# Elbow passive motion machine on a rolling stand

**Who and why**
- After elbow surgery or injury, a relaxed arm must be moved slowly for hours each day so that the joint doesn't stiffen.
- The buyer supplies rehabilitation equipment to clinics and lends it to patients at home. Different people set it up every day.
- 300 machines a year.

**Motion**
- Bend the elbow from straight to at least 125°, and turn the forearm at least 80° each way. Each motion has its own limits.
- Speed up to at least 300°/min.
- Move a 2 kg forearm and hand against 8 N·m of stiffness at the elbow and 3 N·m in rotation.
- Reverse when the arm resists; the therapist sets the limit.

**Fit to the patient, without tools**
- Left and right arms.
- Forearms up to 90 mm thick, upper arms up to 105 mm; forearm length setting of at least 150 mm.
- An upper-arm rest that carries 90 N.
- Lowest elbow axis no higher than 950 mm, raised by at least 200 mm; the working position tilts at least 20° either way.
- At least 60 mm from the elbow's centre to hard parts beside it.

**Size and handling**
- Base within a 950 mm circle; no taller than 1.4 m when put away; no more than 22 kg.
- One person rolls it. It doesn't tip at any setting on a level floor.

**Supply and control**
- 120 V mains through an IEC 60320 C13 cord, 30 W at most.
- A hand control for the patient, with a place on the machine.
- Settings kept on an ISO 7810 ID-1 chip card, 85.6 x 54 x 0.76 mm.

**Safety and environment**
- The arm stays where it is if power fails.
- The patient can stop both motions. A broken control lead also stops them, and nothing restarts by itself.
- Indoor use, wiped with disinfectant, occasional spills. IEC 60601-1 applies.

# The design

## Moving the arm

1. **Turn the forearm from beyond the hand.** A toothed ring round the forearm would keep the mass near the elbow. For a 90 mm forearm, 5 mm of fleece and a 2 mm shell it needs a bore of over 104 mm, and a painful arm must be threaded through it. I put the drive beyond the hand, with a bent rod reaching back to an open shell. The arm is laid in from the side. The price is weight far from the elbow.

2. **Size the elbow drive for that weight.** The worst case is a level forearm at its longest setting:
   - forearm drive, estimated 1.7 kg at 0.54 m: 9 N·m
   - arm, 2 kg at 0.2 m: 4 N·m
   - frame and supports, estimated: 6 N·m
   - joint stiffness: 8 N·m

   That makes 27 N·m. I set the highest reversal limit there, with nothing in hand. A lighter forearm drive or a stronger elbow drive must bring a reserve.

3. **Use a worm that locks.** A planetary gearbox alone can be driven backwards by the arm, so it would need a brake. A single-start worm of module 1.5 on 18 mm has a lead angle of atan(1.5/18) = 4.8°. At 45 % efficiency it should hold without power. With 32 teeth:
   - elbow: 2 N·m x 32 x 0.45 = 28.8 N·m, limited to 27; peak 3.1 x 14.4 = 45 N·m
   - forearm: 0.3 x 14.4 = 4.3 N·m, limited to 4.1; peak 5.4 N·m
   - speed: 31 rpm / 32 = 349°/min

   At the peak the worm thrusts with 45 / 0.024 = 1.9 kN. A double-row 3001 bearing rated at 3.9 kN static takes it both ways.

4. **Build one drive twice.** Both axes share housing, worm, wheel, shaft and bearings; only motor, stop pins and bar differ. The forearm's motor is deliberately weak: stalled, it gives 0.65 x 14.4 = 9.4 N·m. A hollow sensor reads each output shaft directly. Steel stops lie 4° beyond each range.

## Serving both arms

5. **Swing the forearm frame round a post.** Unbolting and turning over the frame needs tools and two hands for a heavy unit. Instead a cranked 8 mm S355 plate carries a post 146 mm from the elbow axis. In both working holes of its quadrant the forearm axis crosses the elbow axis, once on each side of the drive. The crossing lies 67 mm clear of the dial or 87 mm clear of the drum cover. The middle hole is for parking.

6. **Give the forearm drive enough travel for both arms.** It turns through 286°, which covers 90° each way about either neutral. The side is chosen on the hand control.

7. **Let the arm find its length.** A 20 x 10 mm bar of 7075-T6 slides 170 mm in the forearm tube under a cam lever. The shell and palm support ride on an acetal slider with 40 mm of free travel on PTFE, so small errors of alignment don't pull on the joint. The rod is hardened 420 stainless, since the arm's force bends it at its hub.

## Standing still

8. **Use five legs.** Castors on a 391 mm radius can trail 30 mm inwards. The nearest tipping edge is then 391 x cos 36° − 30 = 286 mm out; four legs give 246 mm. Legs 50 mm shorter would bring the edge 40 mm in. With the forearm straight, longest and leaned outwards, the overhanging parts and arm would then make, by estimate, about 1.6 kg·m beyond it, and the rest of the machine would hold them with about 2.9 kg·m. The 5° slope in IEC 60601-1 takes about 23 kg x 0.6 m x tan 5° = 1.2 kg·m of those 1.3 to spare. The longer legs add 23 kg x 0.04 m = 0.9 kg·m, which leaves about 1.0 on the slope.

9. **Telescope a square column.** A 20 mm stainless tube in a 25 mm steel tube can't twist and lifts 250 mm. At the top, guide plug and collar jaw are still 67 mm apart. A gas spring would help the lifting, but only 84 mm are free under the lowered inner column for a stroke of 250 mm, so the head is held by hand while the collar is loose. If it slips, fingers on the collar are crushed. A gas spring must go beside the column, matched to the weighed head; its room past the collar and the wing knob is to be checked. It doesn't carry the arm's 90 + 20 N, so the height must be set before the arm is laid in.

10. **Lock the tilt by teeth.** Plates with 60 teeth give 6° steps that can't creep under a load that reverses at every stroke. The lower lug's spigot is 15.7 mm square with R3 corners, about 590 mm³ of section modulus. The drive's 45 N·m peak alone makes 76 MPa there, and the load swings with every stroke, hence 7075-T6.

## Stopping and wiring

11. **Make the stop a held state.** A relay holds itself in after the start key. The stop key, a broken track or lead, or a hung controller drops it until start is pressed again. Shunts measure motor current for the reversal.

12. **Run the leads outside, coiled.** Each drive has one six-core lead. Coils follow height, tilt and elbow; two clips keep the leads together. The motor plugs are coded differently. A hood over the sloping roof sheds liquid outside the cover.

## Making 300 a year

- **Gear housings, 600:** sand-cast A356, T6. The drum has 1° of draft from a seam at half height; only working faces and bores are milled.
- **Hub, column foot, cup, spindle, swivel head, support stem, shafts, post, pins, dial, bearing plates, flanges, barrels, covers, rod hub and cap:** turned, with cross holes, flats, slots and pockets cut afterwards.
- **Worms:** turned, case-hardened, ground on their seats, polished on their flanks.
- **Legs and their joints, columns, link, forearm tube, bars, control case:** sawn from stock sections. Seats on drawn tube get 0.3 mm of room, taken up by screws or epoxy.
- **Column guide, collars, tilt lugs, swing arm, tray bar, link block, slide shoe, slider, control ends:** milled.
- **Box, pocket, crank, stay, tray, shell:** laser-cut, then folded or rolled. Bends in the box's 1.5 mm steel are R1.5. Stop arms, post lug, slider cover and display pane stay flat.
- **Rod:** bent soft, then hardened.
- **Palm core:** PA12 powder, for its rounded form without a mould.
- **Pads, straps, PTFE strips:** cut from sheet or webbing.
- **Circuit boards:** etched and fitted with their components.
- **Bought:** castors, gear motors, throated wheels, bearings, serrated plates, plungers, knobs, sensors, medical 24 V 50 W supply, inlet, connectors, keypad, display.

## Assembly and service

1. Weld hub, column, crank and post; coat, plate or polish them.
2. Fit legs and castors; draw the column into the hub with the knob below.
3. Mount the chassis with its supply and hood, then the motor board, pocket and cover.
4. Slide in the inner column; build the tilt joint and cylinder. Thread the elbow drive's lead through the cylinder before the arm rest's swing arm goes on.
5. Build each drive: wheel first, then screw the worm into its throat. Thread leads before closing covers and fitting plug housings. Set the elbow drive with its swivel head on the cylinder, then fit the arm rest's stem and tray.
6. Add crank, post, forearm frame, second drive, rod, slider and pads.
7. Assemble the hand control and plug in all leads. Calibrate; test earth and stop.

Pads come off for washing. Four screws free the box cover, whose wires have slack to lay it aside.

## Check against the brief

- **Elbow 125°:** met, −5° to 140°. **Rotation 80°:** met, 90° each way. **Both together:** missed at the shortest settings, where full flexion with full supination brings the rod near the upper arm. The therapist could limit one, but that can be forgotten, so the controller bars the pair, within bounds still to be measured on the machine. It can't sense the length, so the longer settings lose the pair too.
- **300°/min:** met by calculation, 349.
- **8 and 3 N·m stiffness with a 2 kg arm:** to be tested; by estimate the elbow's worst case takes all of its 27 N·m, so the reserve must come first. In rotation 4.1 − 3 = 1.1 N·m is left for rod and pads.
- **Hours each day:** not shown; the worm wheels' wear and the motors' heat are to be worked out, then proved by a long run.
- **Settable reversal:** up to 27 and 4.1 N·m; to be tested. With the forearm level, weight takes 19 of the 27 on the way up but adds 19 on the way down, where up to 46 N·m can reach the joint. The controller must allow for angle and direction.
- **Both arms without tools:** the machine changes sides by hand, once the forearm is drawn out 60 mm. The hold on the hand is to be tried on patients: the palm core stands 24 mm to one side of the forearm's axis, so it lies towards the thumb of one hand and the little finger of the other. The forearm drive's alignment, which both arms share at scale zero, is set with a hex key.
- **Arm thickness:** met for a 90 mm forearm. The shell's inner radius is 45 + 5 = 50 mm, where 48 mm would take only 86 mm, and its strap reaches round 100 mm. The upper arm's strap reaches round 120 mm; to be tried on patients. **Length:** met, 170 mm for 150.
- **90 N on the rest:** to be tested as a whole; its bar sees about 64 MPa with the load at the tray's far end.
- **Elbow height:** met, 858 to 1,108 mm, for 950 at most and a lift of 200. **Tilt:** met, 24° in steps, for 20°.
- **60 mm beside the elbow:** met, 67 mm at the tighter side.
- **Base:** met, 935 mm of 950 with brake pedals outwards. **Height put away:** met, about 1,260 mm of 1,400.
- **Mass:** estimated 17 to 21 kg before the gas spring; to be weighed. **Rolling by one person:** to be tried. **Tipping:** to be tested.
- **120 V, C13 cord:** met, by a C14 inlet and a 100-240 V supply. **30 W:** 24 V x 0.87 A + 2.5 W = 23.4 W, about 28 W with supply losses; to be measured.
- **Hand control's place:** met, with 1.5 mm to spare, once the card is drawn; it would stand 15 mm out of the lower end. Near the pocket's floor the lip screws' tips stand 37.5 mm from the column, and the control's ends are 36 mm thick. A pocket 2 mm shallower would miss by 0.5 mm. **ID-1 card:** met, its guide is 54.6 x 1.2 mm.
- **Holding without power, stop, broken lead, no restart:** provided for; to be tested. There is no separate emergency button; the risk analysis must settle whether the stop key is enough.
- **Spills, disinfectant:** to be tested. **IEC 60601-1:** missed until a gas spring keeps a slipping head off fingers on the collar; the rest is to be tested.

## Open points

- **Release waits for:** the gas spring, which the model that follows doesn't have yet, the elbow's reserve, a reversal limit that allows for weight, and the measured bounds of the barred pair of angles.
- **For the buyer:** can patients do without full flexion and full supination together?

design.py (build123d, millimetres) builds the pieces and their assembly, and ends with product, the parts list, where each made piece names the folder of its shop programs. Its other words: bodies: what moves as one, the first standing still; joins: how the copies of a body hold; joints: a tree, each at 0 in the pose drawn; stops: copies that meet at the end of a range; couples: gears, screws, belts and cables; cables: drawn only; order: each copy with the way it comes from, and how far; show: about six seconds of the product at work; beside: lies by the product; carries: the load of its use; yearly: how many are made in a year; spec: the ratings, loads, sizes and flows of such a product; drives: what moves each axis; tools: tool points with their payload. Part 1 of 4:

FILE: design.py
"""Two-motor elbow passive motion machine on a rolling column."""

import math

from build123d import *


# Metric threads: pitch, tap drill, clearance hole
THREADS = {2: (0.4, 1.6, 2.4), 3: (0.5, 2.5, 3.4), 4: (0.7, 3.3, 4.5), 5: (0.8, 4.2, 5.5), 6: (1, 5, 6.6), 8: (1.25, 6.8, 9), 10: (1.5, 8.5, 11)}
PLAY = 0.05  # off a shaft that turns or slides in its bore
PRESS, PIN_PRESS = 0.01, 0.02  # off a bore that holds a bearing, or a hardened pin
SLOT_PLAY = 0.2  # a stop pin in its slot
RAW_PLAY, CLAMP_PLAY = 0.3, 0.2  # against a tube or bar as drawn: in a seat, and in a clamp that closes on it
PIN_D, LOCK_PIN_D, STOP_SLOT_DEPTH = 3, 4, 3.5  # stop and clocking dowels; the serrated plates' pins
CLINCH_HOLE = 4.2  # for M3 self-clinching nuts and standoffs

# Base
LEGS, LEG_W, LEG_H, LEG_WALL, LEG_R = 5, 25, 40, 2, 2.5
LEG_FROM, LEG_TO, LEG_CAP, CASTOR_AT = 38, 415, 5, 391
LEG_SCREWS = (52, 82)
STUB_W, STUB_H, STUB_WALL, STUB_R, STUB_TO = 20, 35, 3, 4, 95
INSERT_L, NUT_STRIP = 22, (12, 8, 52)
CASTOR_D, CASTOR_W, CASTOR_H, CASTOR_TRAIL, CASTOR_HEAD, CASTOR_HUB = 75, 25, 100, 30, 44, 29
CASTOR_HEADINGS = (215, 255, 262, 265, 205)  # the way each wheel trails, from the front leg round
BRAKED = (0, 2, 4)
HUB_D, HUB_TOP_D, HUB_BOSS_D = 64, 58, 36
HUB_BOSS_Z, HUB_Z, HUB_WAIST_Z, HUB_TOP = 88, 98, 146, 202
HUB_BORE, HUB_FLOOR, HUB_DOWEL_D, HUB_DOWEL_AT = 32, 108, 5, 23
FOOT_D, FOOT_T, FOOT_PILOT = 56, 6, 8

# Column: x points to the shoulder, y along the elbow axis
STAND_TURN = 36
COLUMN, COLUMN_WALL, COLUMN_R, COLUMN_TOP = 25, 2, 4, 637
COLUMN_Z = HUB_TOP + FOOT_T
INNER, INNER_WALL, INNER_Z = 20, 3, 320
INNER_SEAT, INNER_SEAT_R = 16, 3  # the lower lug's seat in the inner column
SPIGOT = INNER_SEAT - RAW_PLAY
LIFT, LIFT_STOP_Z, LIFT_SLOT = 250, 592, 4.4
LIFT_SLOT_DEPTH = 2  # blind, so that the tube stays closed against twist
GUIDE_L, GUIDE_SPIGOT, GUIDE_PIN = 20, 15, 8
COLLAR, COLLAR_R, COLLAR_Z, COLLAR_H, COLLAR_SLIT = 36, 6, 617, 44, 1.5
COLLAR_EAR, COLLAR_EAR_TO, COLLAR_KNOB = (-8, 13), 40, (29, 32)  # ears across x; knob's y and height
COLLAR_SCREW_Z, COLLAR_BORE_R = 10, 2

# Positioning joint
TILT_Z, TILT_RANGE = 689, 25
LUG_D, LUG_GAP, LUG_T, LUG_NECK, LUG_SHOULDER, LUG_FOOT = 46, 1, 14, 24, 28, 26
LOWER_SPIGOT, UPPER_SPIGOT, LUG_PIN = 26, 14, 13
LUG_ROOT_R = 2  # at the roots of the lower lug's disc and of its spigot, which stands clear of the tube's end
INNER_TOP, INNER_SEAT_Z = TILT_Z - LUG_SHOULDER - LUG_ROOT_R, TILT_Z - LUG_SHOULDER - LOWER_SPIGOT
TILT_PLATE, SERRATED_T, SERRATED_STEP = (27, 9.5, 8), 3, 6  # serrated plate: diameter, its pins' radius and length; 60 teeth
TILT_PIN, TILT_PIN_AT, TILT_PIN_DEPTH, TILT_SLOT_DEPTH, KNOB_FLOAT = (6, 24), 17.5, 12.5, 10.5, 2  # the knob backs off by KNOB_FLOAT at most
NUT_POCKET = (21, 13.2, 7)
WING_TURN = 20

# Silver cylinder
CAN_D, CUP_TOP, RING_T, HEAD_Z, HEAD_TOP = 76, 760, 15, 775.5, 865
CUP_Z = TILT_Z + LUG_SHOULDER
CUP_BORE, CUP_FLOOR, SPINDLE_D, SPINDLE_Z, SPINDLE_TOP = 63, 736, 30, 731.5, 832
TIE_SEAT_Z, CUP_DOWEL_AT, SPINDLE_FLAT, CUP_SQUARE = 745, 11.5, 14, SPIGOT + 0.1
GLAND_Z, GLAND_ANGLES, SWING_LOCK_Z, SWING_LOCK_ANGLE = 746, (197, 150), 744, 20
HEAD_SCREW_Z, HEAD_SCREW_ANGLE = 800, 193
HEAD_POCKET_TO, BAR_SCREW_AT, BAR_SCREW_Z = -10, (-25, 5), 840

# Upper arm support
SWING_ANGLE, SWING_RANGE, SWING_REACH, SWING_W = 95, 155, 102, 18
SWING_HOLES = (SWING_ANGLE, 60, SWING_ANGLE - SWING_RANGE)  # parked, and under either arm
SWING_HUB_D, SWING_HUB_L, SWING_PIN_AT, SWING_PIN_ANGLE = 38, 23, 28, 90
SOCKET_D, SOCKET_DROP, PLUNGER_DROP, PLUNGER_ANGLE = 27, 17, 10, 210
PLUNGER, SIDE_PLUNGER, SWING_PLUNGER = (4, 8, 5, 3.5), (5, 10, 11.5, 5.5), (5, 10, 18.5, 4.5)  # pin, fine thread and its length, travel
STEM_D, STEM_HOLES, STEM_PITCH, STEM_TURN, STEM_TENON = 16, 4, 6, 113, (10, 4)
STEM_LIFT = (STEM_HOLES - 1) * STEM_PITCH
STEM_CLIP = RING_T + SOCKET_DROP + STEM_LIFT  # below the stem's shoulder
TRAY_BAR_W, TRAY_BAR_T, TRAY_BAR_TO, TRAY_SCREWS = 24, 10, 180, (50, 112)
TRAY_FROM, TRAY_TO, TRAY_T, TRAY_R, TRAY_WING = 24, 200, 2, 45, 42
ARM_PAD_T, ARM_PAD_OVER, ARM_PAD_WING = 10, 10, 52
STRAP_T, STRAP_W, ARM_STRAP_AT, ARM_STRAP_DROPS, ARM_STRAP_FOLD = 1.5, 38, 148, (170, 195), 135  # goes round a 120 mm arm with 70 mm of lap

# Drives A and B: z is the output axis, x runs along the barrel, the worm lies at +y
DRUM_D, DRUM_HALF, DRUM_DRAFT, DRUM_SEAM, COVER_T = 102, 26, 1, 0.5, 2.5
BARREL_D, BARREL_END, BARREL_R, BOSS_NOSE_D, BOSS_TAPER = 46, 162, 3, 35, 30
MODULE, TEETH, WORM_D, BACKLASH = 1.5, 32, 18, 0.06  # the mesh is packed with polyglycol gear grease for life and run in
WORM_AT = (MODULE * TEETH + WORM_D) / 2
LEAD = math.pi * MODULE
WHEEL_W, WHEEL_D, WHEEL_BORE, WHEEL_PRESS, WHEEL_FLOAT = 14, MODULE * (TEETH + 3), 22, 0.03, 0.15
WHEEL_HUB_D, WHEEL_HUB_TO, WHEEL_RECESS, SHAFT_COLLAR_D = 41, 9.5, (44, -5.5), 25  # the recess clears the rear bearing's boss
OUT_BEARING, THRUST_BEARING, TIP_BEARING = (17, 35, 10), (12, 28, 12), (8, 19, 6)  # 6003, double-row angular contact 3001, 698
FRONT_BEARING_Z, REAR_BEARING_Z, THRUST_X, TIP_X, BEARING_LIP, TIP_RELIEF = 14, -16, 32, -23, 28, 15
WORM_BORE, WORM_BORE_TO = 22.5, -15.5  # clear of worm and tip bearing; its cone leads into the seat
REAR_Z, BOSS_X = COVER_T - DRUM_HALF, DRUM_D / 2
CHAMBER_D, CHAMBER_Z, CAVITY_D, PLATE_T, PLATE_BOSS_D = 82, -13, 56, 4.5, 42
SIDE_POCKETS, SIDE_POCKET_AT, SIDE_POCKET_W = ((-85, -38), (184, 220)), 33, 14
BAR_W, BAR_T, BAR_R, BAR_Y, BAR_Z, BAR_FROM = 32, 14, 4, -3, 6, 30
PLATE_SCREWS = [(37, BAR_Y), (-28, 24), (-13, -34.5)]  # the first also holds the bar
PLATE_LEAD_HOLE, COVER_SCREWS_AT, DRIVE_GLAND, GLAND_SEAT_D = (22, -26), 46, (39, -26), 14
STOP_PIN_D, STOP_PIN_L, STOP_PIN_AT, STOP_PIN_DEPTH, STOP_PIN_ROOM = 10, 16, 26, 10.5, 11
STOP_ARM_T, STOP_ARM_TO, OVERRUN = 4, 27.5, 4  # the stop arm meets its pins 4 degrees beyond each range
WHEEL_PIN, WHEEL_PIN_AT = (5, 10), 16.5  # two spring pins, which take up the scatter between the holes of wheel and stop arm
SQUARE, SQUARE_Z, SQUARE_L = 12, 27, 8  # output square
KEY, KEY_Z, KEY_DEPTH, KEYWAY_DEPTH, KEY_ANGLES = (14, 6), 2.2, 3.5, 2.8, (0, 180)  # DIN 6885 A 6 x 6 x 14
WORM_HALF, WORM_NECK_D, WORM_NECK, WORM_SHANK_D, WORM_END, WORM_SCREW_X = 12, 14, 18, 16, 55.5, 49
TOOTH_TURN, WORM_TURN = 90, -21.6  # a tooth of the wheel; the worm's groove against its set screws
FLANGE_T, FLANGE_SCREWS_AT, BARREL_BORE, BARREL_FLOOR, BARREL_SCREW_ANGLES = 8, 19, 43.8, 2.5, (67.5, 112.5)
MOTOR_X = BOSS_X + FLANGE_T
FLANGE_GAP = 0.3  # the motor flange stands off the housing, so that its screws clamp the thrust bearing's outer ring
MOTOR_D, MOTOR_GEAR, MOTOR_ENCODER = 32, 34, 14
MOTOR_CANS = {"A": (30.8, 43), "B": (24.4, 31)}
MOTOR_SHAFT, MOTOR_SHAFT_L, MOTOR_SOCKET, MOTOR_BOSS, MOTOR_PCD = 6, 15, 14, 16, 26
MOTOR_NM, MOTOR_PEAK_NM, MOTOR_RPM, WORM_EFFICIENCY = {"A": 2, "B": 0.3}, {"A": 3.1, "B": 0.375}, 31, 0.45  # peak: at the motor board's current limit
SLEEVE, CORE_D = (3.3, 4.1, 33), 1  # guards the motor's five wires
SENSOR_BOARD, SENSOR_SCREWS_AT, SENSOR_SPACER, POT_SHAFT = (38, 58, 1), 24.5, 3, 4
SENSOR_Z = CHAMBER_Z - PLATE_T - SENSOR_SPACER
SENSOR_PLUGS_AT, SENSOR_PLUG_PITCH = 18, 1.5  # six ways for the lead and five for the motor, so that they can't be swapped

# Elbow and forearm frame: z runs along the forearm from the elbow axis
ELBOW = (-136, 2, 858)
FOREARM_LEAN, FLEXION = 3.6, (-5, 140)
ELBOW_RANGE = [round(a - 90 + FOREARM_LEAN, 1) for a in FLEXION]
CRANK_T, CRANK_R, CRANK_BOSS_D, CRANK_LEG, CRANK_REACH, CRANK_TOP = SQUARE_L, 15, 40, 22, 64, 62
CRANK_SKEW, CRANK_NOTCH_R = 7, 8  # the top arm runs askew, which leaves room for a wide inside corner beside the bend
CRANK_Y = ELBOW[1] - SQUARE_Z
DIAL_D, DIAL_T = 36, 5
POST_AT, POST_D, POST_TOP, POST_TURN = (-146, 5), 25, 229, 32
POST_PIN_D, POST_PIN_L, POST_FLANGE, POST_SPIGOT_D, POST_DOWEL_AT = 14, 80, 4, 12, 9.75
POST_SCREW_Z, POST_LOCK_ANGLE, POST_LOCK_AT, POST_LUG, INDEX_PLATE_R = 68, 24, 25, (16, 8), 32
POST_GROOVE, POST_BORE, POST_RELIEF = (1.5, 4.4), 84, (12, 30)
POST_Z = CRANK_TOP + POST_FLANGE
LINK_D, LINK_WALL, LINK_Z = 20, 2, 218
BLOCK_FROM, BLOCK_TO, BLOCK, BLOCK_BASE_T, BLOCK_BASE_L, BLOCK_SCREWS = 96, 126, 28, 6, 88, 72
TUBE_AT, TUBE_W, TUBE_D, TUBE_WALL, TUBE_R, TUBE_Z, TUBE_TOP = (115, -24), 30, 20, 2, 4, 83, 322
PLUG_HOLE, PLUG_HEAD = 10, 14
CLAMP_Z, CLAMP_H, CLAMP_WALL, CLAMP_EAR_TO, CLAMP_EAR_Y, CLAMP_STUD = 310, 36, 3, -31, -10, (-24, 21)
CLAMP_SCREW_Z = (TUBE_TOP - CLAMP_Z) / 2
SLIDE_W, SLIDE_T, SLIDE_R, SLIDE_Z, SLIDE_TOP, SLIDE_BEVEL, EXTENSION = 20, 10, 2, 97, 399, 8, 170
SHOE_H, SHOE_FLOOR, SHOE_RELIEF, SHOE_PIN = 18, 4, 13, 7
ALIGN_Z, ALIGN_DROP, ALIGN_RANGE, TICKS, TICK_DEPTH = 364, 2, 12, (21, 26), 0.3  # the pivot lies a little below the middle of the wrist bar
ALIGN_PLATE, ALIGN_PIN_AT, ALIGN_PIN_L, ALIGN_PIN_DEPTH, ALIGN_THREAD = (25, 9, 8), 14.5, 20, 8, 25  # serrated plate: diameter, its pins' radius and length
ALIGN_SLOT_DEPTH = ALIGN_PIN_L - ALIGN_PIN_DEPTH - 2 * SERRATED_T + 0.5
ALIGN_SET = SERRATED_STEP
B_Y, ROD_TURN, ROTATION = -140, 144, 90
# At scale zero drive B's axis is parallel to the tube. With the post at either end of its swing it then crosses the elbow axis,
# at every forearm length, 67 or 87 mm clear of drive A. As drawn, the post stands in the hole between, where it is parked
AXIS_B = Vector(TUBE_AT[0] - BAR_Y, B_Y)
SIDES = [round(s * math.degrees(math.acos(-POST_AT[0] / AXIS_B.length)) - math.degrees(math.atan2(AXIS_B.Y, AXIS_B.X)) - POST_TURN, 1) for s in (-1, 1)]
INDEX_ANGLES = [POST_TURN + POST_LOCK_ANGLE + a for a in (SIDES[0], 0, SIDES[1])]
# In the neutral position the rod lies on the palm's side, away from drive A. Drive B's travel covers 90 degrees each way for both arms,
# so nothing is reset at its output: the side is chosen on the programmer
NEUTRALS = [round(POST_TURN + side + 90 - ROD_TURN - s * 90, 1) for side, s in zip(SIDES, (-1, 1))]
ROTATION_RANGE = [round(NEUTRALS[1] - ROTATION, 1), round(NEUTRALS[0] + ROTATION, 1)]
BAR_A_L = HEAD_POCKET_TO - ELBOW[0] - BAR_FROM
BAR_B_L = TUBE_AT[1] - SLIDE_T / 2 - 2 * SERRATED_T - B_Y - BAR_FROM
OUTPUT_A = FOREARM_LEAN + 90  # clocked so that both ranges lie on the angle sensor's track
SENSOR_TURN = round(ROD_TURN + sum(ROTATION_RANGE) / 2 - 90)  # in the middle of drive B's travel the shaft's flat faces the sensor's lone wiper pad, at mid-track
STOP_LEAD = (360 - ROTATION_RANGE[1] + ROTATION_RANGE[0]) / 2  # one pin ends drive B's travel both ways
STOP_NOSE = STOP_LEAD - OVERRUN - math.degrees(math.asin(STOP_PIN_D / 2 / STOP_PIN_AT))
STOP_ANGLES = {"A": [OUTPUT_A + 180 - a - s * STOP_LEAD for a, s in zip(ELBOW_RANGE, (-1, 1))], "B": [ROD_TURN + 180 + ROTATION_RANGE[1] + STOP_LEAD]}

# Forearm support: z runs from drum B to the elbow, x towards the rod
ROD_W, ROD_T, ROD_R, ROD_Z, ROD_X, ROD_TAIL, ROD_END = 12, 8, 12, 35, 61, 18, 282
ROD_HUB_D, ROD_CAP_D, ROD_CAP_L = 24, 17, 14
ROD_PROUD = 0.6  # the rod stands out of the hub's slot, so that the cap clamps it even on the thinnest bar
SLIDER_W, SLIDER_FLOOR, SLIDER_PLAY, SLIDER_Z, SLIDER_L, SLIDER_COVER_T = 26, 4, 0.2, 206, 98, 2
GLIDE_T, GLIDE_PAD, GLIDE_PROUD = 1, (92, 12, 2.2), 0.3  # the rod runs between two strips of PTFE
SLIDER_TRAVEL, SLIDER_PIN_Z, SLIDER_SCREWS = 40, 252, (19, 74)  # 20 each way from the middle
SLIDER_X = ROD_X - SLIDER_PLAY - SLIDER_FLOOR
SLIDER_BACK = ROD_X + ROD_T + SLIDER_PLAY
COVER_X = SLIDER_BACK + GLIDE_T
STAY_T, STAY_W, STAY_X, STAY_JOGGLE, STAY_TIP = 5, 20, 23, (193, 208), 96
SHELL_R, SHELL_T, SHELL_WING, SHELL_Z, SHELL_CORNER, SHELL_SCREWS = 50, 2, 56, (214, 320), 20, (234, 288)  # about the rotation axis, for a forearm of 90 mm
SHELL_X = SLIDER_X - STAY_T - SHELL_T - SHELL_R
FLEECE_T = 5
LINER_Z, LINER_RETURN, FLAP_X = SHELL_Z, (52, 46, 6), 13
FLAP, FLAP_Z = [(16, 184), (47, 234), (37, 251), (37, 297), (51, 307), (14, 338)], (192, 328)  # mid-wall radius, z
FOREARM_STRAP_Z, FOREARM_STRAP_LAP = 255, 100  # degrees of the second turn round the flap: enough for a 100 mm forearm with 60 mm of lap
CUSHION_AT, CUSHION_Z = (22, 24), (70, 190)
GRIP, GRIP_END = [(6, 80), (14, 92), (14, 118), (19, 136)], 146  # the firm core that the palm lies on: radius, z; below it the fleece lies flat under the wrist
CUSHION = [(6, 62), (16.5, 84), (16.5, 116), (38, 150), (37, 172), (19, 202)]
WRAP_AT, WRAP_TILT, WRAP_Z = (14, 28, 118), 21, (-34, 26)
HAND_FLAP_Z = (-12, 26)  # cut back to pass the rod's cap
WRAP = [(32, -40), (43.5, -24), (34.5, -14), (34.5, 14), (47.5, 24), (41, 38)]
HAND_STRAP_W, HAND_STRAP_TAIL, HAND_STRAP_ANGLE, HAND_STRAP_LAP = 24, 62, 18, 120

# Electronics box, in the column's frame
SHEET, BEND_R = 1.5, 1.5
EDGE_BREAK = 0.3  # brushed onto the cut edges of chassis and cover that a hand meets
BOX_W, BOX_Z, BOX_TOP, BOX_RIDGE, BOX_FRONT, BOX_SLOPE, BOX_LIP = 106, 211, 509, 24, 63, 40, 16
BOX_BACK = COLUMN / 2
BOX_EAVE = BOX_TOP - (BOX_FRONT - 1.5 * SHEET - BOX_RIDGE) * math.tan(math.radians(BOX_SLOPE))
BOX_STUDS, LID_SCREWS_Y = (236, 284, 440), 40
LID_SCREWS_Z = (BOX_Z + 10, round(BOX_EAVE) - 10)
POCKET_FRONT, POCKET_LOW, POCKET_HIGH, POCKET_SLOT, POCKET_TAB = -55, 316, 377, 38, 14
POCKET_SCREWS_Y, POCKET_SCREWS_Z, LIP_SCREW, POCKET_NOTCH = 45, (240, 360), (42, 223), 34
SOCKET_Y, SOCKET_CUT, SOCKET_SCREWS, HANDSET_SOCKET_D = 30, 21, 30, 12  # size 3A bulkhead housings, holes 30 apart
HOOD_T, HOOD_GAP, HOOD_SKIRT, HOOD_EAVE = 1, 0.6, 9, 7  # sheds spilt liquid outside the cover
CODINGS, CODING_KEY = {"A": -5, "B": 5}, (3, 2.5)  # each motor plug's coding pin fits its own socket only
SUPPLY, SUPPLY_HOLES, SUPPLY_Z = (99, 82, 30), (74, 62), 348
INLET_Z, INLET_CUT, INLET_SCREWS, INLET_PINS = 254, (27.5, 47.5), 40, -13.5  # IEC 60320 C14 with switch and fuses
EARTH_AT, BOND_AT = (32, 247), (32, 263)  # the inlet's earth stud; a second in the chassis, and one opposite in the cover
MAIN_BOARD, MAIN_HOLES, MAIN_Z, MAIN_STANDOFF = (94, 58, 1.6), (84, 48), 431, 10

HANDSET_AT, HANDSET_TURN = (-260, -14), 37
CASE_L, CASE_W, CASE_H, CASE_WALL, CASE_R = 160, 90, 32, 2, 5
END_T, END_OVER, END_SPIGOT, END_SCREWS = 6, 2, 10, (150, 60)
HANDSET_BOARD, HANDSET_HOLES, HANDSET_STANDOFF = (132, 82, 1.6), (120, 72), 6
HANDSET_BOARD_Z = CASE_WALL + HANDSET_STANDOFF - CASE_H / 2
DISPLAY_X, DISPLAY_LIFT, DISPLAY_HOLES, WINDOW, TAIL_SLOT, TAIL_SLOT_X = 34, 10, (31, 75), (18, 66, 2.5), (6, 32), 8  # 1602 module
CARD, CARD_SOCKET, CARD_SOCKET_X, CARD_LIFT = (85.6, 54, 0.76), (58, 60, 6), -40, 3  # ISO 7810 ID-1
CARD_GUIDE, CARD_MOUTH, CARD_GUIDE_L = (54.6, 1.2), 4, 2.5  # a funnel leads from the mouth to the guide
CARD_Z = HANDSET_BOARD_Z + HANDSET_BOARD[2] + CARD_LIFT + CARD[2] / 2 + 0.1
CARD_FUNNEL = (CARD_MOUTH - CARD_GUIDE[1]) / 2 / math.tan(math.radians(30))

UP, DOWN = (Align.CENTER, Align.CENTER, Align.MIN), (Align.CENTER, Align.CENTER, Align.MAX)
X, Y, Z = Vector(1, 0, 0), Vector(0, 1, 0), Vector(0, 0, 1)


# Features

def on(point, out):
    """A place on a face whose normal is out."""
    return Location(Plane(Vector(point), z_dir=Vector(out)))


def polar(radius, angle, z=0):
    return Vector(radius * math.cos(math.radians(angle)), radius * math.sin(math.radians(angle)), z)


def radial(radius, angle, z):
    """A place on a round face about z."""
    return on(polar(radius, angle, z), polar(1, angle))


def grid(across, along):
    return [(a * across / 2, b * along / 2) for a in (-1, 1) for b in (-1, 1)]


def drilled(d, depth):
    Cylinder(d / 2, depth, align=DOWN, mode=Mode.SUBTRACT)


def cleared(size, depth):
    drilled(THREADS[size][2], depth)


def tapped(size, depth):
    """A blind thread, with two pitches of core hole below it."""
    drilled(size, depth)
    drilled(THREADS[size][1], depth + 2 * THREADS[size][0])


def sunk(size, depth):
    """Clearance hole and countersink for ISO 10642."""
    CounterSinkHole(THREADS[size][2] / 2, 1.12 * size, depth, 90)


def block(xs, ys, zs, mode=Mode.ADD):
    with Locations((sum(xs) / 2, sum(ys) / 2, sum(zs) / 2)):
        Box(abs(xs[1] - xs[0]), abs(ys[1] - ys[0]), abs(zs[1] - zs[0]), mode=mode)


def profile(*corners):
    """Half section of a turned piece: (radius, z), or (radius, z, chamfer)."""
    spots, points = [Vector(*c[:2]) for c in corners], []
    for k, corner in enumerate(corners):
        beside = spots[k - 1], spots[(k + 1) % len(spots)]
        points += [spots[k] + (b - spots[k]).normalized() * corner[2] for b in beside] if len(corner) > 2 else [spots[k]]
    return Plane.XZ * Face(Wire.make_polygon(points))


def section(plane, width, height, radius, wall=0):
    """A bar's or tube's section with round corners."""
    with BuildSketch(plane) as sketch:
        RectangleRounded(width, height, radius)
        if wall and radius > wall:
            RectangleRounded(width - 2 * wall, height - 2 * wall, radius - wall, mode=Mode.SUBTRACT)
        elif wall:
            Rectangle(width - 2 * wall, height - 2 * wall, mode=Mode.SUBTRACT)
    return sketch.sketch


def stop_slot(plane, radius, start, end, d=PIN_D):
    """An arc slot whose ends a dowel meets at the angles start and end."""
    spare = math.degrees(SLOT_PLAY / 2 / radius)
    with BuildSketch(plane) as sketch:
        SlotArc(Edge.make_circle(radius, start_angle=start + spare, end_angle=end - spare), d + SLOT_PLAY)
    return sketch.sketch


def band(plane, start, heading, thick, *moves):
    """Section of bent sheet along its middle line: a number is a straight, (angle, inside radius) a bend to the left."""
    spot, way, edges = Vector(*start), polar(1, heading), []
    across = lambda: [spot + Z.cross(way) * s * thick / 2 for s in (1, -1)]
    edges.append(Edge.make_line(*across()))
    for move in moves:
        if isinstance(move, tuple):
            angle, radius = move
            centre = spot + Z.cross(way) * math.copysign(radius + thick / 2, angle)
            swung = lambda p, a: centre + (p - centre).rotate(Axis.Z, a)
            edges += [Edge.make_three_point_arc(p, swung(p, angle / 2), swung(p, angle)) for p in across()]
            spot, way = swung(spot, angle), way.rotate(Axis.Z, angle)
        else:
            edges += [Edge.make_line(p, p + way * move) for p in across()]
            spot += way * move
    return plane * Face(Wire([*edges, Edge.make_line(*across())]))


def folded(plane, corners, thick, radius):
    """The same, through the corners of its middle line."""
    legs = [Vector(*b) - Vector(*a) for a, b in zip(corners, corners[1:])]
    turns = [math.atan2(a.cross(b).Z, a.dot(b)) for a, b in zip(legs, legs[1:])]
    used = [0, *((radius + thick / 2) * math.tan(abs(t) / 2) for t in turns), 0]
    moves = [legs[0].length - used[1]]
    for k, turn in enumerate(turns, 1):
        moves += [(math.degrees(turn), radius), legs[k].length - used[k] - used[k + 1]]
    return band(plane, corners[0], math.degrees(math.atan2(legs[0].Y, legs[0].X)), thick, *moves)


def corners_at(sketch, *points):
    return [sketch.vertices().sort_by_distance(p)[0] for p in points]


# Base

def make_hub():
    with BuildPart() as hub:
        revolve(profile((THREADS[10][2] / 2, HUB_BOSS_Z), (HUB_BOSS_D / 2, HUB_BOSS_Z, 1), (HUB_BOSS_D / 2, HUB_Z), (HUB_D / 2, HUB_Z, 1), (HUB_D / 2, HUB_WAIST_Z),
                        (HUB_TOP_D / 2, HUB_TOP, 0.5), (HUB_BORE / 2, HUB_TOP, 1), (HUB_BORE / 2, HUB_FLOOR), (THREADS[10][2] / 2, HUB_FLOOR)))
        with Locations(polar(HUB_DOWEL_AT, STAND_TURN + 180, HUB_TOP)):
            drilled(HUB_DOWEL_D, 10)
    return hub.part


def make_leg_stub():
    with BuildPart() as stub:
        extrude(section(Plane.YZ.offset(HUB_D / 2), STUB_W, STUB_H, STUB_R, STUB_WALL), STUB_TO - HUB_D / 2)
        with Locations(*[on((x, 0, -STUB_H / 2), -Z) for x in LEG_SCREWS]):
            cleared(6, STUB_WALL)
    return stub.part


def make_nut_strip():
    width, thick, length = NUT_STRIP
    with BuildPart() as strip:
        block((STUB_TO - length, STUB_TO), (-width / 2, width / 2), (-thick / 2, thick / 2))
        with Locations(*[(x, 0) for x in LEG_SCREWS]):
            Hole(6 / 2)  # M6
    return strip.part


def make_leg():
    with BuildPart() as leg:
        extrude(section(Plane.YZ.offset(LEG_FROM), LEG_W, LEG_H, LEG_R, LEG_WALL), LEG_TO - LEG_FROM)
        for size, places in ((6, LEG_SCREWS), (10, [CASTOR_AT])):
            with Locations(*[on((x, 0, -LEG_H / 2), -Z) for x in places]):
                cleared(size, LEG_WALL)
    return leg.part


def make_castor_insert():
    with BuildPart() as insert:
        Box(INSERT_L, STUB_W, STUB_H)
        Hole(10 / 2)  # M10, for the castor's stem
    return insert.part


# Column

def make_column_foot():
    low, pilot = HUB_FLOOR + 2, COLUMN / 2 - COLUMN_WALL - RAW_PLAY / 2
    with BuildPart() as foot:
        revolve(profile((0, low), (HUB_BORE / 2 - PLAY, low, 1), (HUB_BORE / 2 - PLAY, HUB_TOP), (FOOT_D / 2, HUB_TOP, 0.5), (FOOT_D / 2, COLUMN_Z, 0.5),
                        (pilot, COLUMN_Z), (pilot, COLUMN_Z + FOOT_PILOT, 1), (0, COLUMN_Z + FOOT_PILOT)))
        with Locations(on((0, 0, low), -Z)):
            tapped(10, 22)
        with Locations((-HUB_DOWEL_AT, 0, COLUMN_Z)):
            drilled(HUB_DOWEL_D + 0.1, FOOT_T)
    return foot.part


def make_column():
    with BuildPart() as column:
        extrude(section(Plane.XY.offset(COLUMN_Z), COLUMN, COLUMN, COLUMN_R, COLUMN_WALL), COLUMN_TOP - COLUMN_Z)
        with Locations(radial(COLUMN / 2, 180, LIFT_STOP_Z)):
            drilled(4, COLUMN_WALL)  # M4
        with Locations(radial(COLUMN / 2, 0, COLLAR_Z + COLLAR_SCREW_Z)):
            drilled(4.2, COLUMN_WALL)
    return column.part


def make_inner_column():
    with BuildPart() as inner:
        extrude(section(Plane.XY.offset(INNER_Z), INNER, INNER, INNER_WALL, INNER_WALL), INNER_TOP - INNER_Z)
        extrude(section(Plane.XY.offset(INNER_SEAT_Z), INNER_SEAT, INNER_SEAT, INNER_SEAT_R), INNER_TOP - INNER_SEAT_Z, mode=Mode.SUBTRACT)
        with BuildSketch(Plane.YZ.offset(-INNER / 2)):  # the stop screw's groove
            with Locations((0, LIFT_STOP_Z - LIFT / 2 + 0.5)):
                SlotOverall(LIFT + 5, LIFT_SLOT, rotation=90)
        extrude(amount=LIFT_SLOT_DEPTH, mode=Mode.SUBTRACT)
        for d, z in ((5, TILT_Z - LUG_SHOULDER - LUG_PIN), (3, INNER_Z + GUIDE_PIN)):
            with Locations(radial(INNER / 2, 90, z)):
                drilled(d, INNER)
    return inner.part


def make_column_guide():
    size, spigot = COLUMN - 2 * COLUMN_WALL - RAW_PLAY, INNER - 2 * INNER_WALL - RAW_PLAY
    with BuildPart() as guide:
        extrude(section(Plane.XY, size, size, COLUMN_R - COLUMN_WALL), -GUIDE_L)
        extrude(section(Plane.XY, spigot, spigot, 1), GUIDE_SPIGOT)
        with Locations(radial(spigot / 2, 90, GUIDE_PIN)):
            drilled(3, spigot)
    return guide.part


def make_column_collar():
    (knob_y, knob_z), seat = COLLAR_KNOB, COLUMN_TOP - COLLAR_Z
    with BuildPart() as collar:
        with BuildSketch() as plan:
            RectangleRounded(COLLAR, COLLAR, COLLAR_R)
            with Locations((sum(COLLAR_EAR) / 2, COLLAR_EAR_TO / 2)):
                RectangleRounded(COLLAR_EAR[1] - COLLAR_EAR[0], COLLAR_EAR_TO, 4)
            Polygon((0, 0), (COLLAR / 2, 0), (COLLAR / 2, COLLAR / 2 - COLLAR_R), (COLLAR_EAR[1], COLLAR / 2 + 3), (0, COLLAR / 2 + 3), align=None)
            fillet(corners_at(plan, (COLLAR_EAR[0], COLLAR / 2), (COLLAR_EAR[1], COLLAR / 2 + 3)), 3.5)
        extrude(amount=COLLAR_H)
        extrude(section(Plane.XY, COLUMN + RAW_PLAY, COLUMN + RAW_PLAY, COLUMN_R), seat, mode=Mode.SUBTRACT)
        extrude(section(Plane.XY, INNER + CLAMP_PLAY, INNER + CLAMP_PLAY, COLLAR_BORE_R), COLLAR_H, mode=Mode.SUBTRACT)
        block((-COLLAR_SLIT / 2, COLLAR_SLIT / 2), (0, COLLAR_EAR_TO), (0, COLLAR_H), Mode.SUBTRACT)
        block((-COLLAR, 0), (-COLLAR, COLLAR_EAR_TO), (seat, seat + COLLAR_SLIT), Mode.SUBTRACT)  # frees the jaw from the seat
        with Locations(on((COLLAR_EAR[0], knob_y, knob_z), -X)):
            cleared(8, -COLLAR_EAR[0])
            drilled(8, COLLAR_EAR[1] - COLLAR_EAR[0])  # M8
        with Locations(radial(COLLAR / 2, 0, COLLAR_SCREW_Z)):
            drilled(4, (COLLAR - COLUMN) / 2)  # M4
    return collar.part


# Positioning joint

def serrated_pins(face, plate):
    """Where the two pins of a serrated plate enter a face."""
    return [Location(face) * Pos(s * plate[1], 0) for s in (-1, 1)]


def lug(spigot):
    """A disc about y on a wide foot, with a square spigot below it."""
    back = LUG_GAP + LUG_T
    with BuildPart() as part:
        with BuildSketch(Plane.XZ.offset(-LUG_GAP)) as face:
            Circle(LUG_D / 2)
            Rectangle(LUG_FOOT, LUG_SHOULDER, align=(Align.CENTER, Align.MAX))
            fillet(corners_at(face, (-LUG_FOOT / 2, -LUG_D / 2 + 4), (LUG_FOOT / 2, -LUG_D / 2 + 4)), 5.5)
        extrude(amount=-LUG_T)
        block((-LUG_FOOT / 2, LUG_FOOT / 2), (-INNER / 2, LUG_GAP), (-LUG_SHOULDER, -LUG_NECK))
        block((-SPIGOT / 2, SPIGOT / 2), (-SPIGOT / 2, SPIGOT / 2), (-LUG_SHOULDER - spigot, -LUG_SHOULDER))
        with Locations(on((0, LUG_GAP, 0), -Y)):
            drilled(TILT_PLATE[0] + 0.1, SERRATED_T - LUG_GAP)
            drilled(8.2, back)
        with Locations(*serrated_pins(Plane((0, SERRATED_T, 0), X, -Y), TILT_PLATE)):
            drilled(LOCK_PIN_D - PIN_PRESS, TILT_PLATE[2] + 0.5)
    return part.part


def make_lower_lug():
    with BuildPart() as part:
        add(lug(LOWER_SPIGOT))
        fillet(part.edges().filter_by(Axis.Z).filter_by_position(Axis.Z, -LUG_SHOULDER - LOWER_SPIGOT, -LUG_SHOULDER), INNER_SEAT_R)
        shoulder = part.faces().filter_by(Plane.XY).sort_by(Axis.Z)[1]
        fillet(shoulder.inner_wires()[0].edges(), LUG_ROOT_R)
        fillet(part.edges().filter_by(Axis.X).sort_by_distance((0, LUG_GAP, -LUG_NECK))[0], LUG_ROOT_R)
        with BuildSketch(Plane.XZ.offset(-LUG_GAP - LUG_T)):  # holds the M8 nut by its flats
            SlotOverall(*NUT_POCKET[:2], rotation=90)
        extrude(amount=NUT_POCKET[2], mode=Mode.SUBTRACT)
        with Locations(on((0, LUG_GAP, TILT_PIN_AT), -Y)):
            drilled(TILT_PIN[0] - PIN_PRESS, TILT_PIN_DEPTH)
        with Locations(radial(SPIGOT / 2, 90, -LUG_SHOULDER - LUG_PIN)):
            drilled(5, SPIGOT)
    return part.part


def make_upper_lug():
    with BuildPart() as part:
        add(lug(UPPER_SPIGOT))
        extrude(stop_slot(Plane.XZ.offset(-LUG_GAP), TILT_PIN_AT, 270 - TILT_RANGE, 270 + TILT_RANGE, TILT_PIN[0]), -TILT_SLOT_DEPTH, mode=Mode.SUBTRACT)
        with Locations(on((0, 0, -LUG_SHOULDER - UPPER_SPIGOT), -Z)):
            tapped(8, 13)
    return part.part


# Silver cylinder

def make_swivel_cup():
    with BuildPart() as cup:
        revolve(profile((0, CUP_Z), (CAN_D / 2, CUP_Z, 1.5), (CAN_D / 2, CUP_TOP, 0.6), (CUP_BORE / 2, CUP_TOP, 0.5), (CUP_BORE / 2, CUP_FLOOR),
                        (SPINDLE_D / 2, CUP_FLOOR, 0.3), (SPINDLE_D / 2, SPINDLE_Z), (0, SPINDLE_Z)))
        block((-CUP_SQUARE / 2, CUP_SQUARE / 2), (-CUP_SQUARE / 2, CUP_SQUARE / 2), (CUP_Z, CUP_FLOOR), Mode.SUBTRACT)
        with Locations((CUP_DOWEL_AT, 0, SPINDLE_Z)):
            drilled(PIN_D, 6)
        with Locations(*[radial(CAN_D / 2, a, GLAND_Z) for a in GLAND_ANGLES]):
            drilled(8, 8)  # M8
        with Locations(radial(CAN_D / 2, SWING_LOCK_ANGLE, SWING_LOCK_Z)):
            drilled(SWING_PLUNGER[1], 8)  # M10 x 1
    return cup.part


def make_spindle():
    r, hole = (SPINDLE_D - PLAY) / 2, THREADS[8][2] / 2
    with BuildPart() as spindle:
        revolve(profile((hole, SPINDLE_Z), (r, SPINDLE_Z, 0.5), (r, SPINDLE_TOP, 1), (7, SPINDLE_TOP), (7, TIE_SEAT_Z), (hole, TIE_SEAT_Z)))
        with Locations(on(polar(CUP_DOWEL_AT, -HEAD_SCREW_ANGLE, SPINDLE_Z), -Z)):
            drilled(PIN_D + 0.05, 5)
        with Locations((SPINDLE_FLAT + 2, 0, HEAD_SCREW_Z)):
            Box(4, SPINDLE_D, 10, mode=Mode.SUBTRACT)
    return spindle.part


def make_swivel_head():
    bar_y, bar_z = ELBOW[1] - BAR_Z, ELBOW[2] + BAR_Y
    with BuildPart() as head:
        revolve(profile((SPINDLE_D / 2, HEAD_Z, 1), (CAN_D / 2, HEAD_Z, 0.6), (CAN_D / 2, HEAD_TOP, 1.5), (0, HEAD_TOP), (0, SPINDLE_TOP), (SPINDLE_D / 2, SPINDLE_TOP)))
        extrude(section(Plane((HEAD_POCKET_TO, bar_y, bar_z + RAW_PLAY / 2), Y, X), BAR_W + RAW_PLAY, BAR_T + RAW_PLAY, BAR_R), -CAN_D / 2, mode=Mode.SUBTRACT)
        with Locations(on((*BAR_SCREW_AT, HEAD_Z), -Z)):
            drilled(10, BAR_SCREW_Z - HEAD_Z)
            cleared(5, bar_z - HEAD_Z)
        with Locations(on(polar(SWING_PIN_AT, SWING_PIN_ANGLE, HEAD_Z), -Z)):
            drilled(PIN_D - PIN_PRESS, 7)
        with Locations(radial(CAN_D / 2, HEAD_SCREW_ANGLE, HEAD_SCREW_Z)):
            drilled(6, 25)  # M6
    return head.part


# Upper arm support

def make_swing_arm():
    with BuildPart() as arm:
        with BuildSketch() as plan:
            Circle(CAN_D / 2)
            Rectangle(SWING_REACH, SWING_W, align=(Align.MIN, Align.CENTER))
            with Locations((SWING_REACH, 0)):
                Circle(SOCKET_D / 2 + 0.5)
            fillet([v for v in plan.vertices() if abs(abs(v.Y) - SWING_W / 2) < 0.01], 7)
        extrude(amount=RING_T)
        Cylinder(SWING_HUB_D / 2, SWING_HUB_L, align=DOWN)
        Hole(SPINDLE_D / 2)
        with Locations((SWING_REACH, 0)):
            Cylinder(SOCKET_D / 2, SOCKET_DROP, align=DOWN)
            Hole(STEM_D / 2)
        start = SWING_PIN_ANGLE - SWING_ANGLE
        extrude(stop_slot(Plane.XY.offset(RING_T), SWING_PIN_AT, start, start + SWING_RANGE), -STOP_SLOT_DEPTH, mode=Mode.SUBTRACT)
        with Locations(Pos(SWING_REACH, 0) * radial(SOCKET_D / 2, PLUNGER_ANGLE, -PLUNGER_DROP)):
            drilled(PLUNGER[1], SOCKET_D / 2)  # M8 x 0.75
        with Locations(*[radial(SWING_HUB_D / 2, SWING_LOCK_ANGLE - a, SWING_LOCK_Z - CUP_TOP) for a in SWING_HOLES]):
            drilled(SWING_PLUNGER[0] + 0.1, 6)
    return arm.part


def make_support_stem():
    r, (flats, tenon) = (STEM_D - PLAY) / 2, STEM_TENON
    low, groove = -STEM_CLIP - 3.5, 15.2 / 2  # groove for DIN 471 16 x 1
    with BuildPart() as stem:
        revolve(profile((0, low), (r, low, 0.7), (r, -STEM_CLIP - 1.1), (groove, -STEM_CLIP - 1.1), (groove, -STEM_CLIP), (r, -STEM_CLIP), (r, tenon - 0.2, 0.5), (0, tenon - 0.2)))
        for s in (-1, 1):
            block((-r, r), (s * (flats - PLAY) / 2, s * STEM_D), (0, tenon), Mode.SUBTRACT)
        with Locations((0, 0, tenon - 0.2)):
            tapped(6, 12)
        with Locations(*[radial(r, PLUNGER_ANGLE + a, -RING_T - PLUNGER_DROP - k * STEM_PITCH) for a in (-STEM_TURN, 0, STEM_TURN) for k in range(STEM_HOLES)]):
            drilled(PLUNGER[0] + 0.1, PLUNGER[3])
    return stem.part


def make_tray_bar():
    with BuildPart() as bar:
        with BuildSketch():
            with Locations(((TRAY_BAR_TO - 15) / 2, 0)):
                RectangleRounded(TRAY_BAR_TO + 15, TRAY_BAR_W, 6)
        extrude(amount=TRAY_BAR_T)
        with BuildSketch():
            SlotOverall(23, STEM_TENON[0])
        extrude(amount=STEM_TENON[1], mode=Mode.SUBTRACT)
        with Locations((0, 0, TRAY_BAR_T)):
            sunk(6, TRAY_BAR_T)
        with Locations(*[(x, 0, TRAY_BAR_T) for x in TRAY_SCREWS]):
            drilled(4, TRAY_BAR_T)  # M4
    return bar.part


def trough(x, floor, thick, radius, wing):
    """Section with a flat spine and two rolled wings."""
    mid = radius + thick / 2
    start = (-TRAY_BAR_W / 2 - mid * math.sin(math.radians(wing)), floor + thick / 2 + mid * (1 - math.cos(math.radians(wing))))
    return band(Plane.YZ.offset(x), start, -wing, thick, (wing, radius), TRAY_BAR_W, (wing, radius))


def make_arm_tray():
    with BuildPart() as tray:
        extrude(trough(TRAY_FROM, 0, TRAY_T, TRAY_R, TRAY_WING), TRAY_TO - TRAY_FROM, dir=X)
        with Locations(*[(x, 0, TRAY_T) for x in TRAY_SCREWS]):
            cleared(4, TRAY_T)
    return tray.part


def make_arm_pad():
    with BuildPart() as pad:
        extrude(trough(TRAY_FROM - ARM_PAD_OVER, 0, ARM_PAD_T, TRAY_R - ARM_PAD_T, ARM_PAD_WING), TRAY_TO - TRAY_FROM + 2 * ARM_PAD_OVER, dir=X)
    return pad.part


def make_arm_strap():
    side, (short, long) = TRAY_BAR_W / 2, ARM_STRAP_DROPS
    with BuildPart() as strap:
        extrude(band(Plane.YZ, (side + 2, -long), 90, STRAP_T, long - 4.5, (90, 3), TRAY_BAR_W - 5.5, (96, 3), short, (180, STRAP_T), ARM_STRAP_FOLD), STRAP_W / 2, both=True)
    return strap.part


# Drives: the pieces on the worm's axis are drawn along z

WORM_LINE = Location(Plane((0, WORM_AT, 0), -Y, X))
FLANGE_SCREWS = [polar(FLANGE_SCREWS_AT, 45 + 90 * k) for k in range(4)]
MOTOR_SCREWS = [polar(MOTOR_PCD / 2, 90 * k) for k in range(4)]
MOTOR_LEAD = polar(FLANGE_SCREWS_AT - 0.5, 90)
STOP_PINS = {name: [polar(STOP_PIN_AT, a) for a in angles] for name, angles in STOP_ANGLES.items()}
KEY_SEATS = [Plane(polar(WHEEL_BORE / 2 - KEY_DEPTH, a, KEY_Z), Z, polar(1, a)) for a in KEY_ANGLES]
WHEEL_PINS = [polar(WHEEL_PIN_AT, a + 90) for a in KEY_ANGLES]
COVER_SCREWS = [polar(COVER_SCREWS_AT, 90 + 120 * k) for k in range(3)]


def drum_radius(z):
    return DRUM_D / 2 - abs(z) * math.tan(math.radians(DRUM_DRAFT))


def housing_body(stock=0):
    """The outside as cast, with a seam at half height where it is parted, and with stock on the three faces that are machined."""
    rear, front = REAR_Z - stock, DRUM_HALF + stock
    with BuildPart() as body:
        seam = (drum_radius(DRUM_SEAM), -DRUM_SEAM), (DRUM_D / 2 + DRUM_SEAM, 0), (drum_radius(DRUM_SEAM), DRUM_SEAM)
        revolve(profile((0, rear), (drum_radius(rear), rear), *seam, (drum_radius(front), front), (0, front)))
        boss = profile((0, 0), (BOSS_NOSE_D / 2, 0), (BARREL_D / 2, BOSS_TAPER), (BARREL_D / 2, BOSS_X + stock), (0, BOSS_X + stock))
        revolve(WORM_LINE * boss, Axis((0, WORM_AT, 0), X))
    return body.part


def make_gear_housing():
    with BuildPart() as housing:
        add(housing_body())
        chamfer(housing.edges().group_by(Axis.Z)[-1], 1)
        seat, lip = (OUT_BEARING[1] - PRESS) / 2, FRONT_BEARING_Z + OUT_BEARING[2]
        revolve(profile((0, REAR_Z), (CHAMBER_D / 2 + 0.5, REAR_Z), (CHAMBER_D / 2, REAR_Z + 0.5), (CHAMBER_D / 2, CHAMBER_Z), (CAVITY_D / 2, CHAMBER_Z), (CAVITY_D / 2, FRONT_BEARING_Z),
                        (seat, FRONT_BEARING_Z, 0.5), (seat, lip), (BEARING_LIP / 2, lip), (BEARING_LIP / 2, DRUM_HALF), (0, DRUM_HALF)), mode=Mode.SUBTRACT)
        with BuildSketch(Plane.XY.offset(CHAMBER_Z)):
            for start, end in SIDE_POCKETS:
                SlotArc(Edge.make_circle(SIDE_POCKET_AT, start_angle=start, end_angle=end), SIDE_POCKET_W)
            with Locations(*STOP_PINS["A"], *STOP_PINS["B"]):
                Circle(STOP_PIN_ROOM / 2)
        extrude(amount=FRONT_BEARING_Z - CHAMBER_Z, mode=Mode.SUBTRACT)
        tip, thrust = (TIP_BEARING[1] - PRESS) / 2, THRUST_BEARING[1] / 2
        lead_in = WORM_BORE_TO - (WORM_BORE / 2 - tip) * math.tan(math.radians(31))
        bore = profile((0, TIP_X - 1), (TIP_RELIEF / 2, TIP_X - 1), (TIP_RELIEF / 2, TIP_X), (tip, TIP_X), (tip, lead_in), (WORM_BORE / 2, WORM_BORE_TO), (WORM_BORE / 2, THRUST_X),
                       (thrust, THRUST_X), (thrust, BOSS_X - 0.5), (thrust + 0.5, BOSS_X), (0, BOSS_X))
        revolve(WORM_LINE * bore, Axis((0, WORM_AT, 0), X), mode=Mode.SUBTRACT)
        extrude(section(Plane((BAR_FROM, BAR_Y, BAR_Z + RAW_PLAY / 2), Y, X), BAR_T + RAW_PLAY, BAR_W + RAW_PLAY, BAR_R), BOSS_X, mode=Mode.SUBTRACT)
        with Locations(*[WORM_LINE * Pos(p + Z * BOSS_X) for p in FLANGE_SCREWS]):
            tapped(3, 9)
        with Locations(WORM_LINE * Pos(MOTOR_LEAD + Z * BOSS_X)):
            drilled(SLEEVE[1], SLEEVE[2])
        with Locations(on((*DRIVE_GLAND, 0), X)):
            Cylinder(GLAND_SEAT_D / 2, 12, align=UP, mode=Mode.SUBTRACT)
            drilled(8, 16)  # M8
        with Locations(on((*PLATE_SCREWS[0], CHAMBER_Z), -Z)):
            cleared(4, 5)
        with Locations(*[on((*p, CHAMBER_Z), -Z) for p in PLATE_SCREWS[1:]]):
            tapped(4, 13)
        with Locations(*[on(p + Z * REAR_Z, -Z) for p in COVER_SCREWS]):
            tapped(3, 7)
        with Locations(*[on(p + Z * FRONT_BEARING_Z, -Z) for p in STOP_PINS["A"] + STOP_PINS["B"]]):
            drilled(STOP_PIN_D - PIN_PRESS, STOP_PIN_DEPTH)
    return housing.part


def make_bearing_plate():
    rear, r, seat, top = CHAMBER_Z - PLATE_T, (CHAMBER_D - PLAY) / 2, (OUT_BEARING[1] - PRESS) / 2, REAR_BEARING_Z + OUT_BEARING[2]
    with BuildPart() as plate:
        revolve(profile((BEARING_LIP / 2, rear), (r, rear, 0.3), (r, CHAMBER_Z, 0.5), (PLATE_BOSS_D / 2, CHAMBER_Z), (PLATE_BOSS_D / 2, top, 0.5),
                        (seat, top, 0.5), (seat, REAR_BEARING_Z), (BEARING_LIP / 2, REAR_BEARING_Z)))
        with Locations(*[(*p, CHAMBER_Z) for p in PLATE_SCREWS]):
            cleared(4, PLATE_T)
        with Locations((0, SENSOR_SCREWS_AT, CHAMBER_Z), (0, -SENSOR_SCREWS_AT, CHAMBER_Z)):
            drilled(3, PLATE_T)  # M3
        with Locations((*PLATE_LEAD_HOLE, CHAMBER_Z)):
            drilled(11, PLATE_T)
    return plate.part


def make_drum_cover():
    lip = CHAMBER_D / 2 - 0.1
    with BuildPart() as cover:
        revolve(profile((0, -DRUM_HALF), (DRUM_D / 2 - 0.4, -DRUM_HALF, 1), (DRUM_D / 2 - 0.4, REAR_Z), (lip, REAR_Z), (lip, REAR_Z + 1.5, 0.3),
                        (lip - 2, REAR_Z + 1.5), (lip - 2, REAR_Z), (0, REAR_Z)))
        with Locations(*[on(p - Z * DRUM_HALF, -Z) for p in COVER_SCREWS]):
            sunk(3, COVER_T)
    return cover.part

def make_output_shaft():
    r, tight, end = OUT_BEARING[0] / 2, (OUT_BEARING[0] + PRESS) / 2, SQUARE_Z + SQUARE_L - 0.3
    tail, shoulder = SENSOR_Z - 0.5, REAR_BEARING_Z + OUT_BEARING[2] + WHEEL_FLOAT
    seat, collar = (WHEEL_BORE + WHEEL_PRESS) / 2, SHAFT_COLLAR_D / 2
    with BuildPart() as shaft:
        revolve(profile((0, tail), (POT_SHAFT / 2, tail, 0.3), (POT_SHAFT / 2, REAR_BEARING_Z), (r, REAR_BEARING_Z, 0.5), (r, shoulder), (seat, shoulder, 0.5), (seat, WHEEL_HUB_TO),
                        (collar - PLAY, WHEEL_HUB_TO), (collar - PLAY, FRONT_BEARING_Z, 1.3), (tight, FRONT_BEARING_Z), (tight, end, 0.7), (0, end)))
        with BuildSketch(Plane.XY.offset(SQUARE_Z)):
            Circle(2 * r)
            Rectangle(SQUARE - 0.03, SQUARE - 0.03, mode=Mode.SUBTRACT)
        extrude(amount=SQUARE_L, mode=Mode.SUBTRACT)
        with BuildSketch(*KEY_SEATS):
            SlotOverall(*KEY)
        extrude(amount=KEY[1], mode=Mode.SUBTRACT)
        block((POT_SHAFT / 2 - 0.5, POT_SHAFT), (-r, r), (tail, REAR_BEARING_Z - 1), Mode.SUBTRACT)
        with Locations((0, 0, end)):
            tapped(6, 14)
    return shaft.part


def throat_rise(z):
    """How far the teeth stand further out at z than in the wheel's middle, as they wrap round the worm."""
    return math.hypot(WORM_D / 2, z) - WORM_D / 2


def tooth_gap(z):
    """Section through one gap: an involute, shifted by the throat and turned by the lead."""
    pitch, rise, slope = MODULE * TEETH / 2, throat_rise(z), math.tan(math.radians(20))
    base, root, over = pitch * math.cos(math.radians(20)), pitch - 1.25 * MODULE + rise, pitch + 1.35 * MODULE + 0.7 * rise
    involute = lambda r: math.tan(math.acos(min(base / r, 1))) - math.acos(min(base / r, 1))
    half = lambda r: math.degrees(((LEAD / 2 + BACKLASH) / 2 - rise * slope) / pitch - involute(pitch) + involute(r))
    middle = TOOTH_TURN + 180 / TEETH + math.degrees(z * MODULE / WORM_D / pitch)
    flanks = [[polar(r, middle + s * half(r), z) for r in (root, (root + over) / 2, over)] for s in (-1, 1)]
    return Wire([Edge.make_three_point_arc(*flanks[0]), Edge.make_line(flanks[0][2], flanks[1][2]), Edge.make_three_point_arc(*flanks[1][::-1]), Edge.make_line(flanks[1][0], flanks[0][0])])


def wheel_blank():
    """Half section, with the throat round the worm."""
    half, rim, bore, (recess, floor) = WHEEL_W / 2, WHEEL_D / 2, WHEEL_BORE / 2, WHEEL_RECESS
    with BuildSketch(Plane.XZ) as blank:
        add(Plane.XZ.to_local_coords(profile((bore, floor), (recess / 2 - 1, floor), (recess / 2, -half), (rim, -half), (rim, half), (WHEEL_HUB_D / 2, half), (WHEEL_HUB_D / 2, WHEEL_HUB_TO), (bore, WHEEL_HUB_TO, 0.6))))
        with Locations((WORM_AT, 0)):
            Circle(WORM_D / 2 - MODULE, mode=Mode.SUBTRACT)
    return blank.sketch


def make_worm_wheel():
    """A gear maker's stock wheel, since a traversing hob cuts no throat. The worm bears across its whole face: about 370 MPa at 27 N m, after DIN 3996."""
    gap = Solid.make_loft([tooth_gap((WHEEL_W / 2 + 0.2) * k / 3) for k in range(-3, 4)])
    with BuildPart() as wheel:
        revolve(wheel_blank())
        with PolarLocations(0, TEETH):
            add(gap, mode=Mode.SUBTRACT)
        keyway = WHEEL_BORE / 2 + KEYWAY_DEPTH
        block((-keyway, keyway), (-KEY[1] / 2, KEY[1] / 2), (-WHEEL_W / 2, WHEEL_HUB_TO), Mode.SUBTRACT)
        with Locations(*[p + Z * WHEEL_HUB_TO for p in WHEEL_PINS]):
            drilled(WHEEL_PIN[0], WHEEL_PIN[1] - STOP_ARM_T)
    return wheel.part


def make_stop_arm():
    with BuildPart() as arm:
        with BuildSketch():
            Polygon((0, 0), polar(2 * STOP_ARM_TO, 180 - STOP_NOSE), polar(2 * STOP_ARM_TO, 180 + STOP_NOSE), align=None)
            Circle(STOP_ARM_TO, mode=Mode.INTERSECT)
            Circle(WHEEL_HUB_D / 2)
            Circle(SHAFT_COLLAR_D / 2 + 0.1, mode=Mode.SUBTRACT)
            with Locations(*WHEEL_PINS):
                Circle(WHEEL_PIN[0] / 2, mode=Mode.SUBTRACT)
        extrude(amount=STOP_ARM_T)
    return arm.part


def worm_groove(radius):
    """Width of the worm's groove at a radius."""
    return LEAD / 2 + BACKLASH + 2 * (radius - WORM_D / 2) * math.tan(math.radians(20))


def worm_blank():
    tip, outer, neck, shank, seat = TIP_BEARING[0] / 2, WORM_D / 2 + MODULE, WORM_NECK_D / 2, WORM_SHANK_D / 2, (THRUST_BEARING[0] + PRESS) / 2
    clip, groove, journal = THRUST_X + THRUST_BEARING[2], 11.5 / 2, TIP_X + TIP_BEARING[2] + 0.3  # groove for DIN 471 12 x 1; the tip floats
    return profile((0, TIP_X), (tip, TIP_X, 0.4), (tip, journal), (neck, journal, 1.2), (neck, -WORM_HALF), (outer, -WORM_HALF), (outer, WORM_HALF), (neck, WORM_HALF),
                   (neck, WORM_NECK), (shank, WORM_NECK), (shank, THRUST_X), (seat, THRUST_X), (seat, clip), (groove, clip), (groove, clip + 1.1), (seat, clip + 1.1),
                   (seat, WORM_END, 0.5), (0, WORM_END))


def make_worm():
    """Its hardened flanks are polished, not ground."""
    root, over = WORM_D / 2 - 1.25 * MODULE, WORM_D / 2 + 1.2 * MODULE
    turn = Solid.sweep(profile(*[(r, s * worm_groove(r) / 2) for r, s in ((root, -1), (over, -1), (over, 1), (root, 1))]), Wire(Edge.make_helix(LEAD, LEAD, WORM_D / 2)), is_frenet=True)
    with BuildPart() as worm:
        revolve(worm_blank())
        for k in range(-3, 3):
            add(Pos(0, 0, (k + WORM_TURN / 360) * LEAD) * turn, mode=Mode.SUBTRACT)
        with Locations((0, 0, WORM_END)):
            drilled(MOTOR_SHAFT, MOTOR_SOCKET)
        with Locations(*[radial(THRUST_BEARING[0] / 2 + PRESS, a, WORM_SCREW_X) for a in (0, 90)]):
            drilled(4, THRUST_BEARING[0] / 2 - 2)  # M4
    return worm.part


def make_motor_flange():
    nose, spigot, rim, floor = THRUST_X + THRUST_BEARING[2], (THRUST_BEARING[1] - PLAY) / 2, BARREL_BORE / 2 - PLAY, MOTOR_X - 4
    front = BOSS_X + FLANGE_GAP
    with BuildPart() as flange:
        revolve(profile((11.5, nose), (spigot, nose, 0.4), (spigot, front), (rim, front), (rim, MOTOR_X, 0.3), (MOTOR_BOSS / 2, MOTOR_X), (MOTOR_BOSS / 2, floor), (11.5, floor)))
        with Locations(*[on(p + Z * nose, -Z) for p in MOTOR_SCREWS]):
            drilled(7, front - nose)  # the worm's set screws are reached through these
            drilled(6, floor - nose)
            cleared(3, MOTOR_X - nose)
        with Locations(*[p + Z * MOTOR_X for p in FLANGE_SCREWS]):
            cleared(3, FLANGE_T)
        with Locations(MOTOR_LEAD + Z * MOTOR_X):
            drilled(SLEEVE[1] - 0.1, FLANGE_T)
        with Locations(*[radial(rim, a, BOSS_X + FLANGE_T / 2) for a in BARREL_SCREW_ANGLES]):
            tapped(3, 5)
    return flange.part
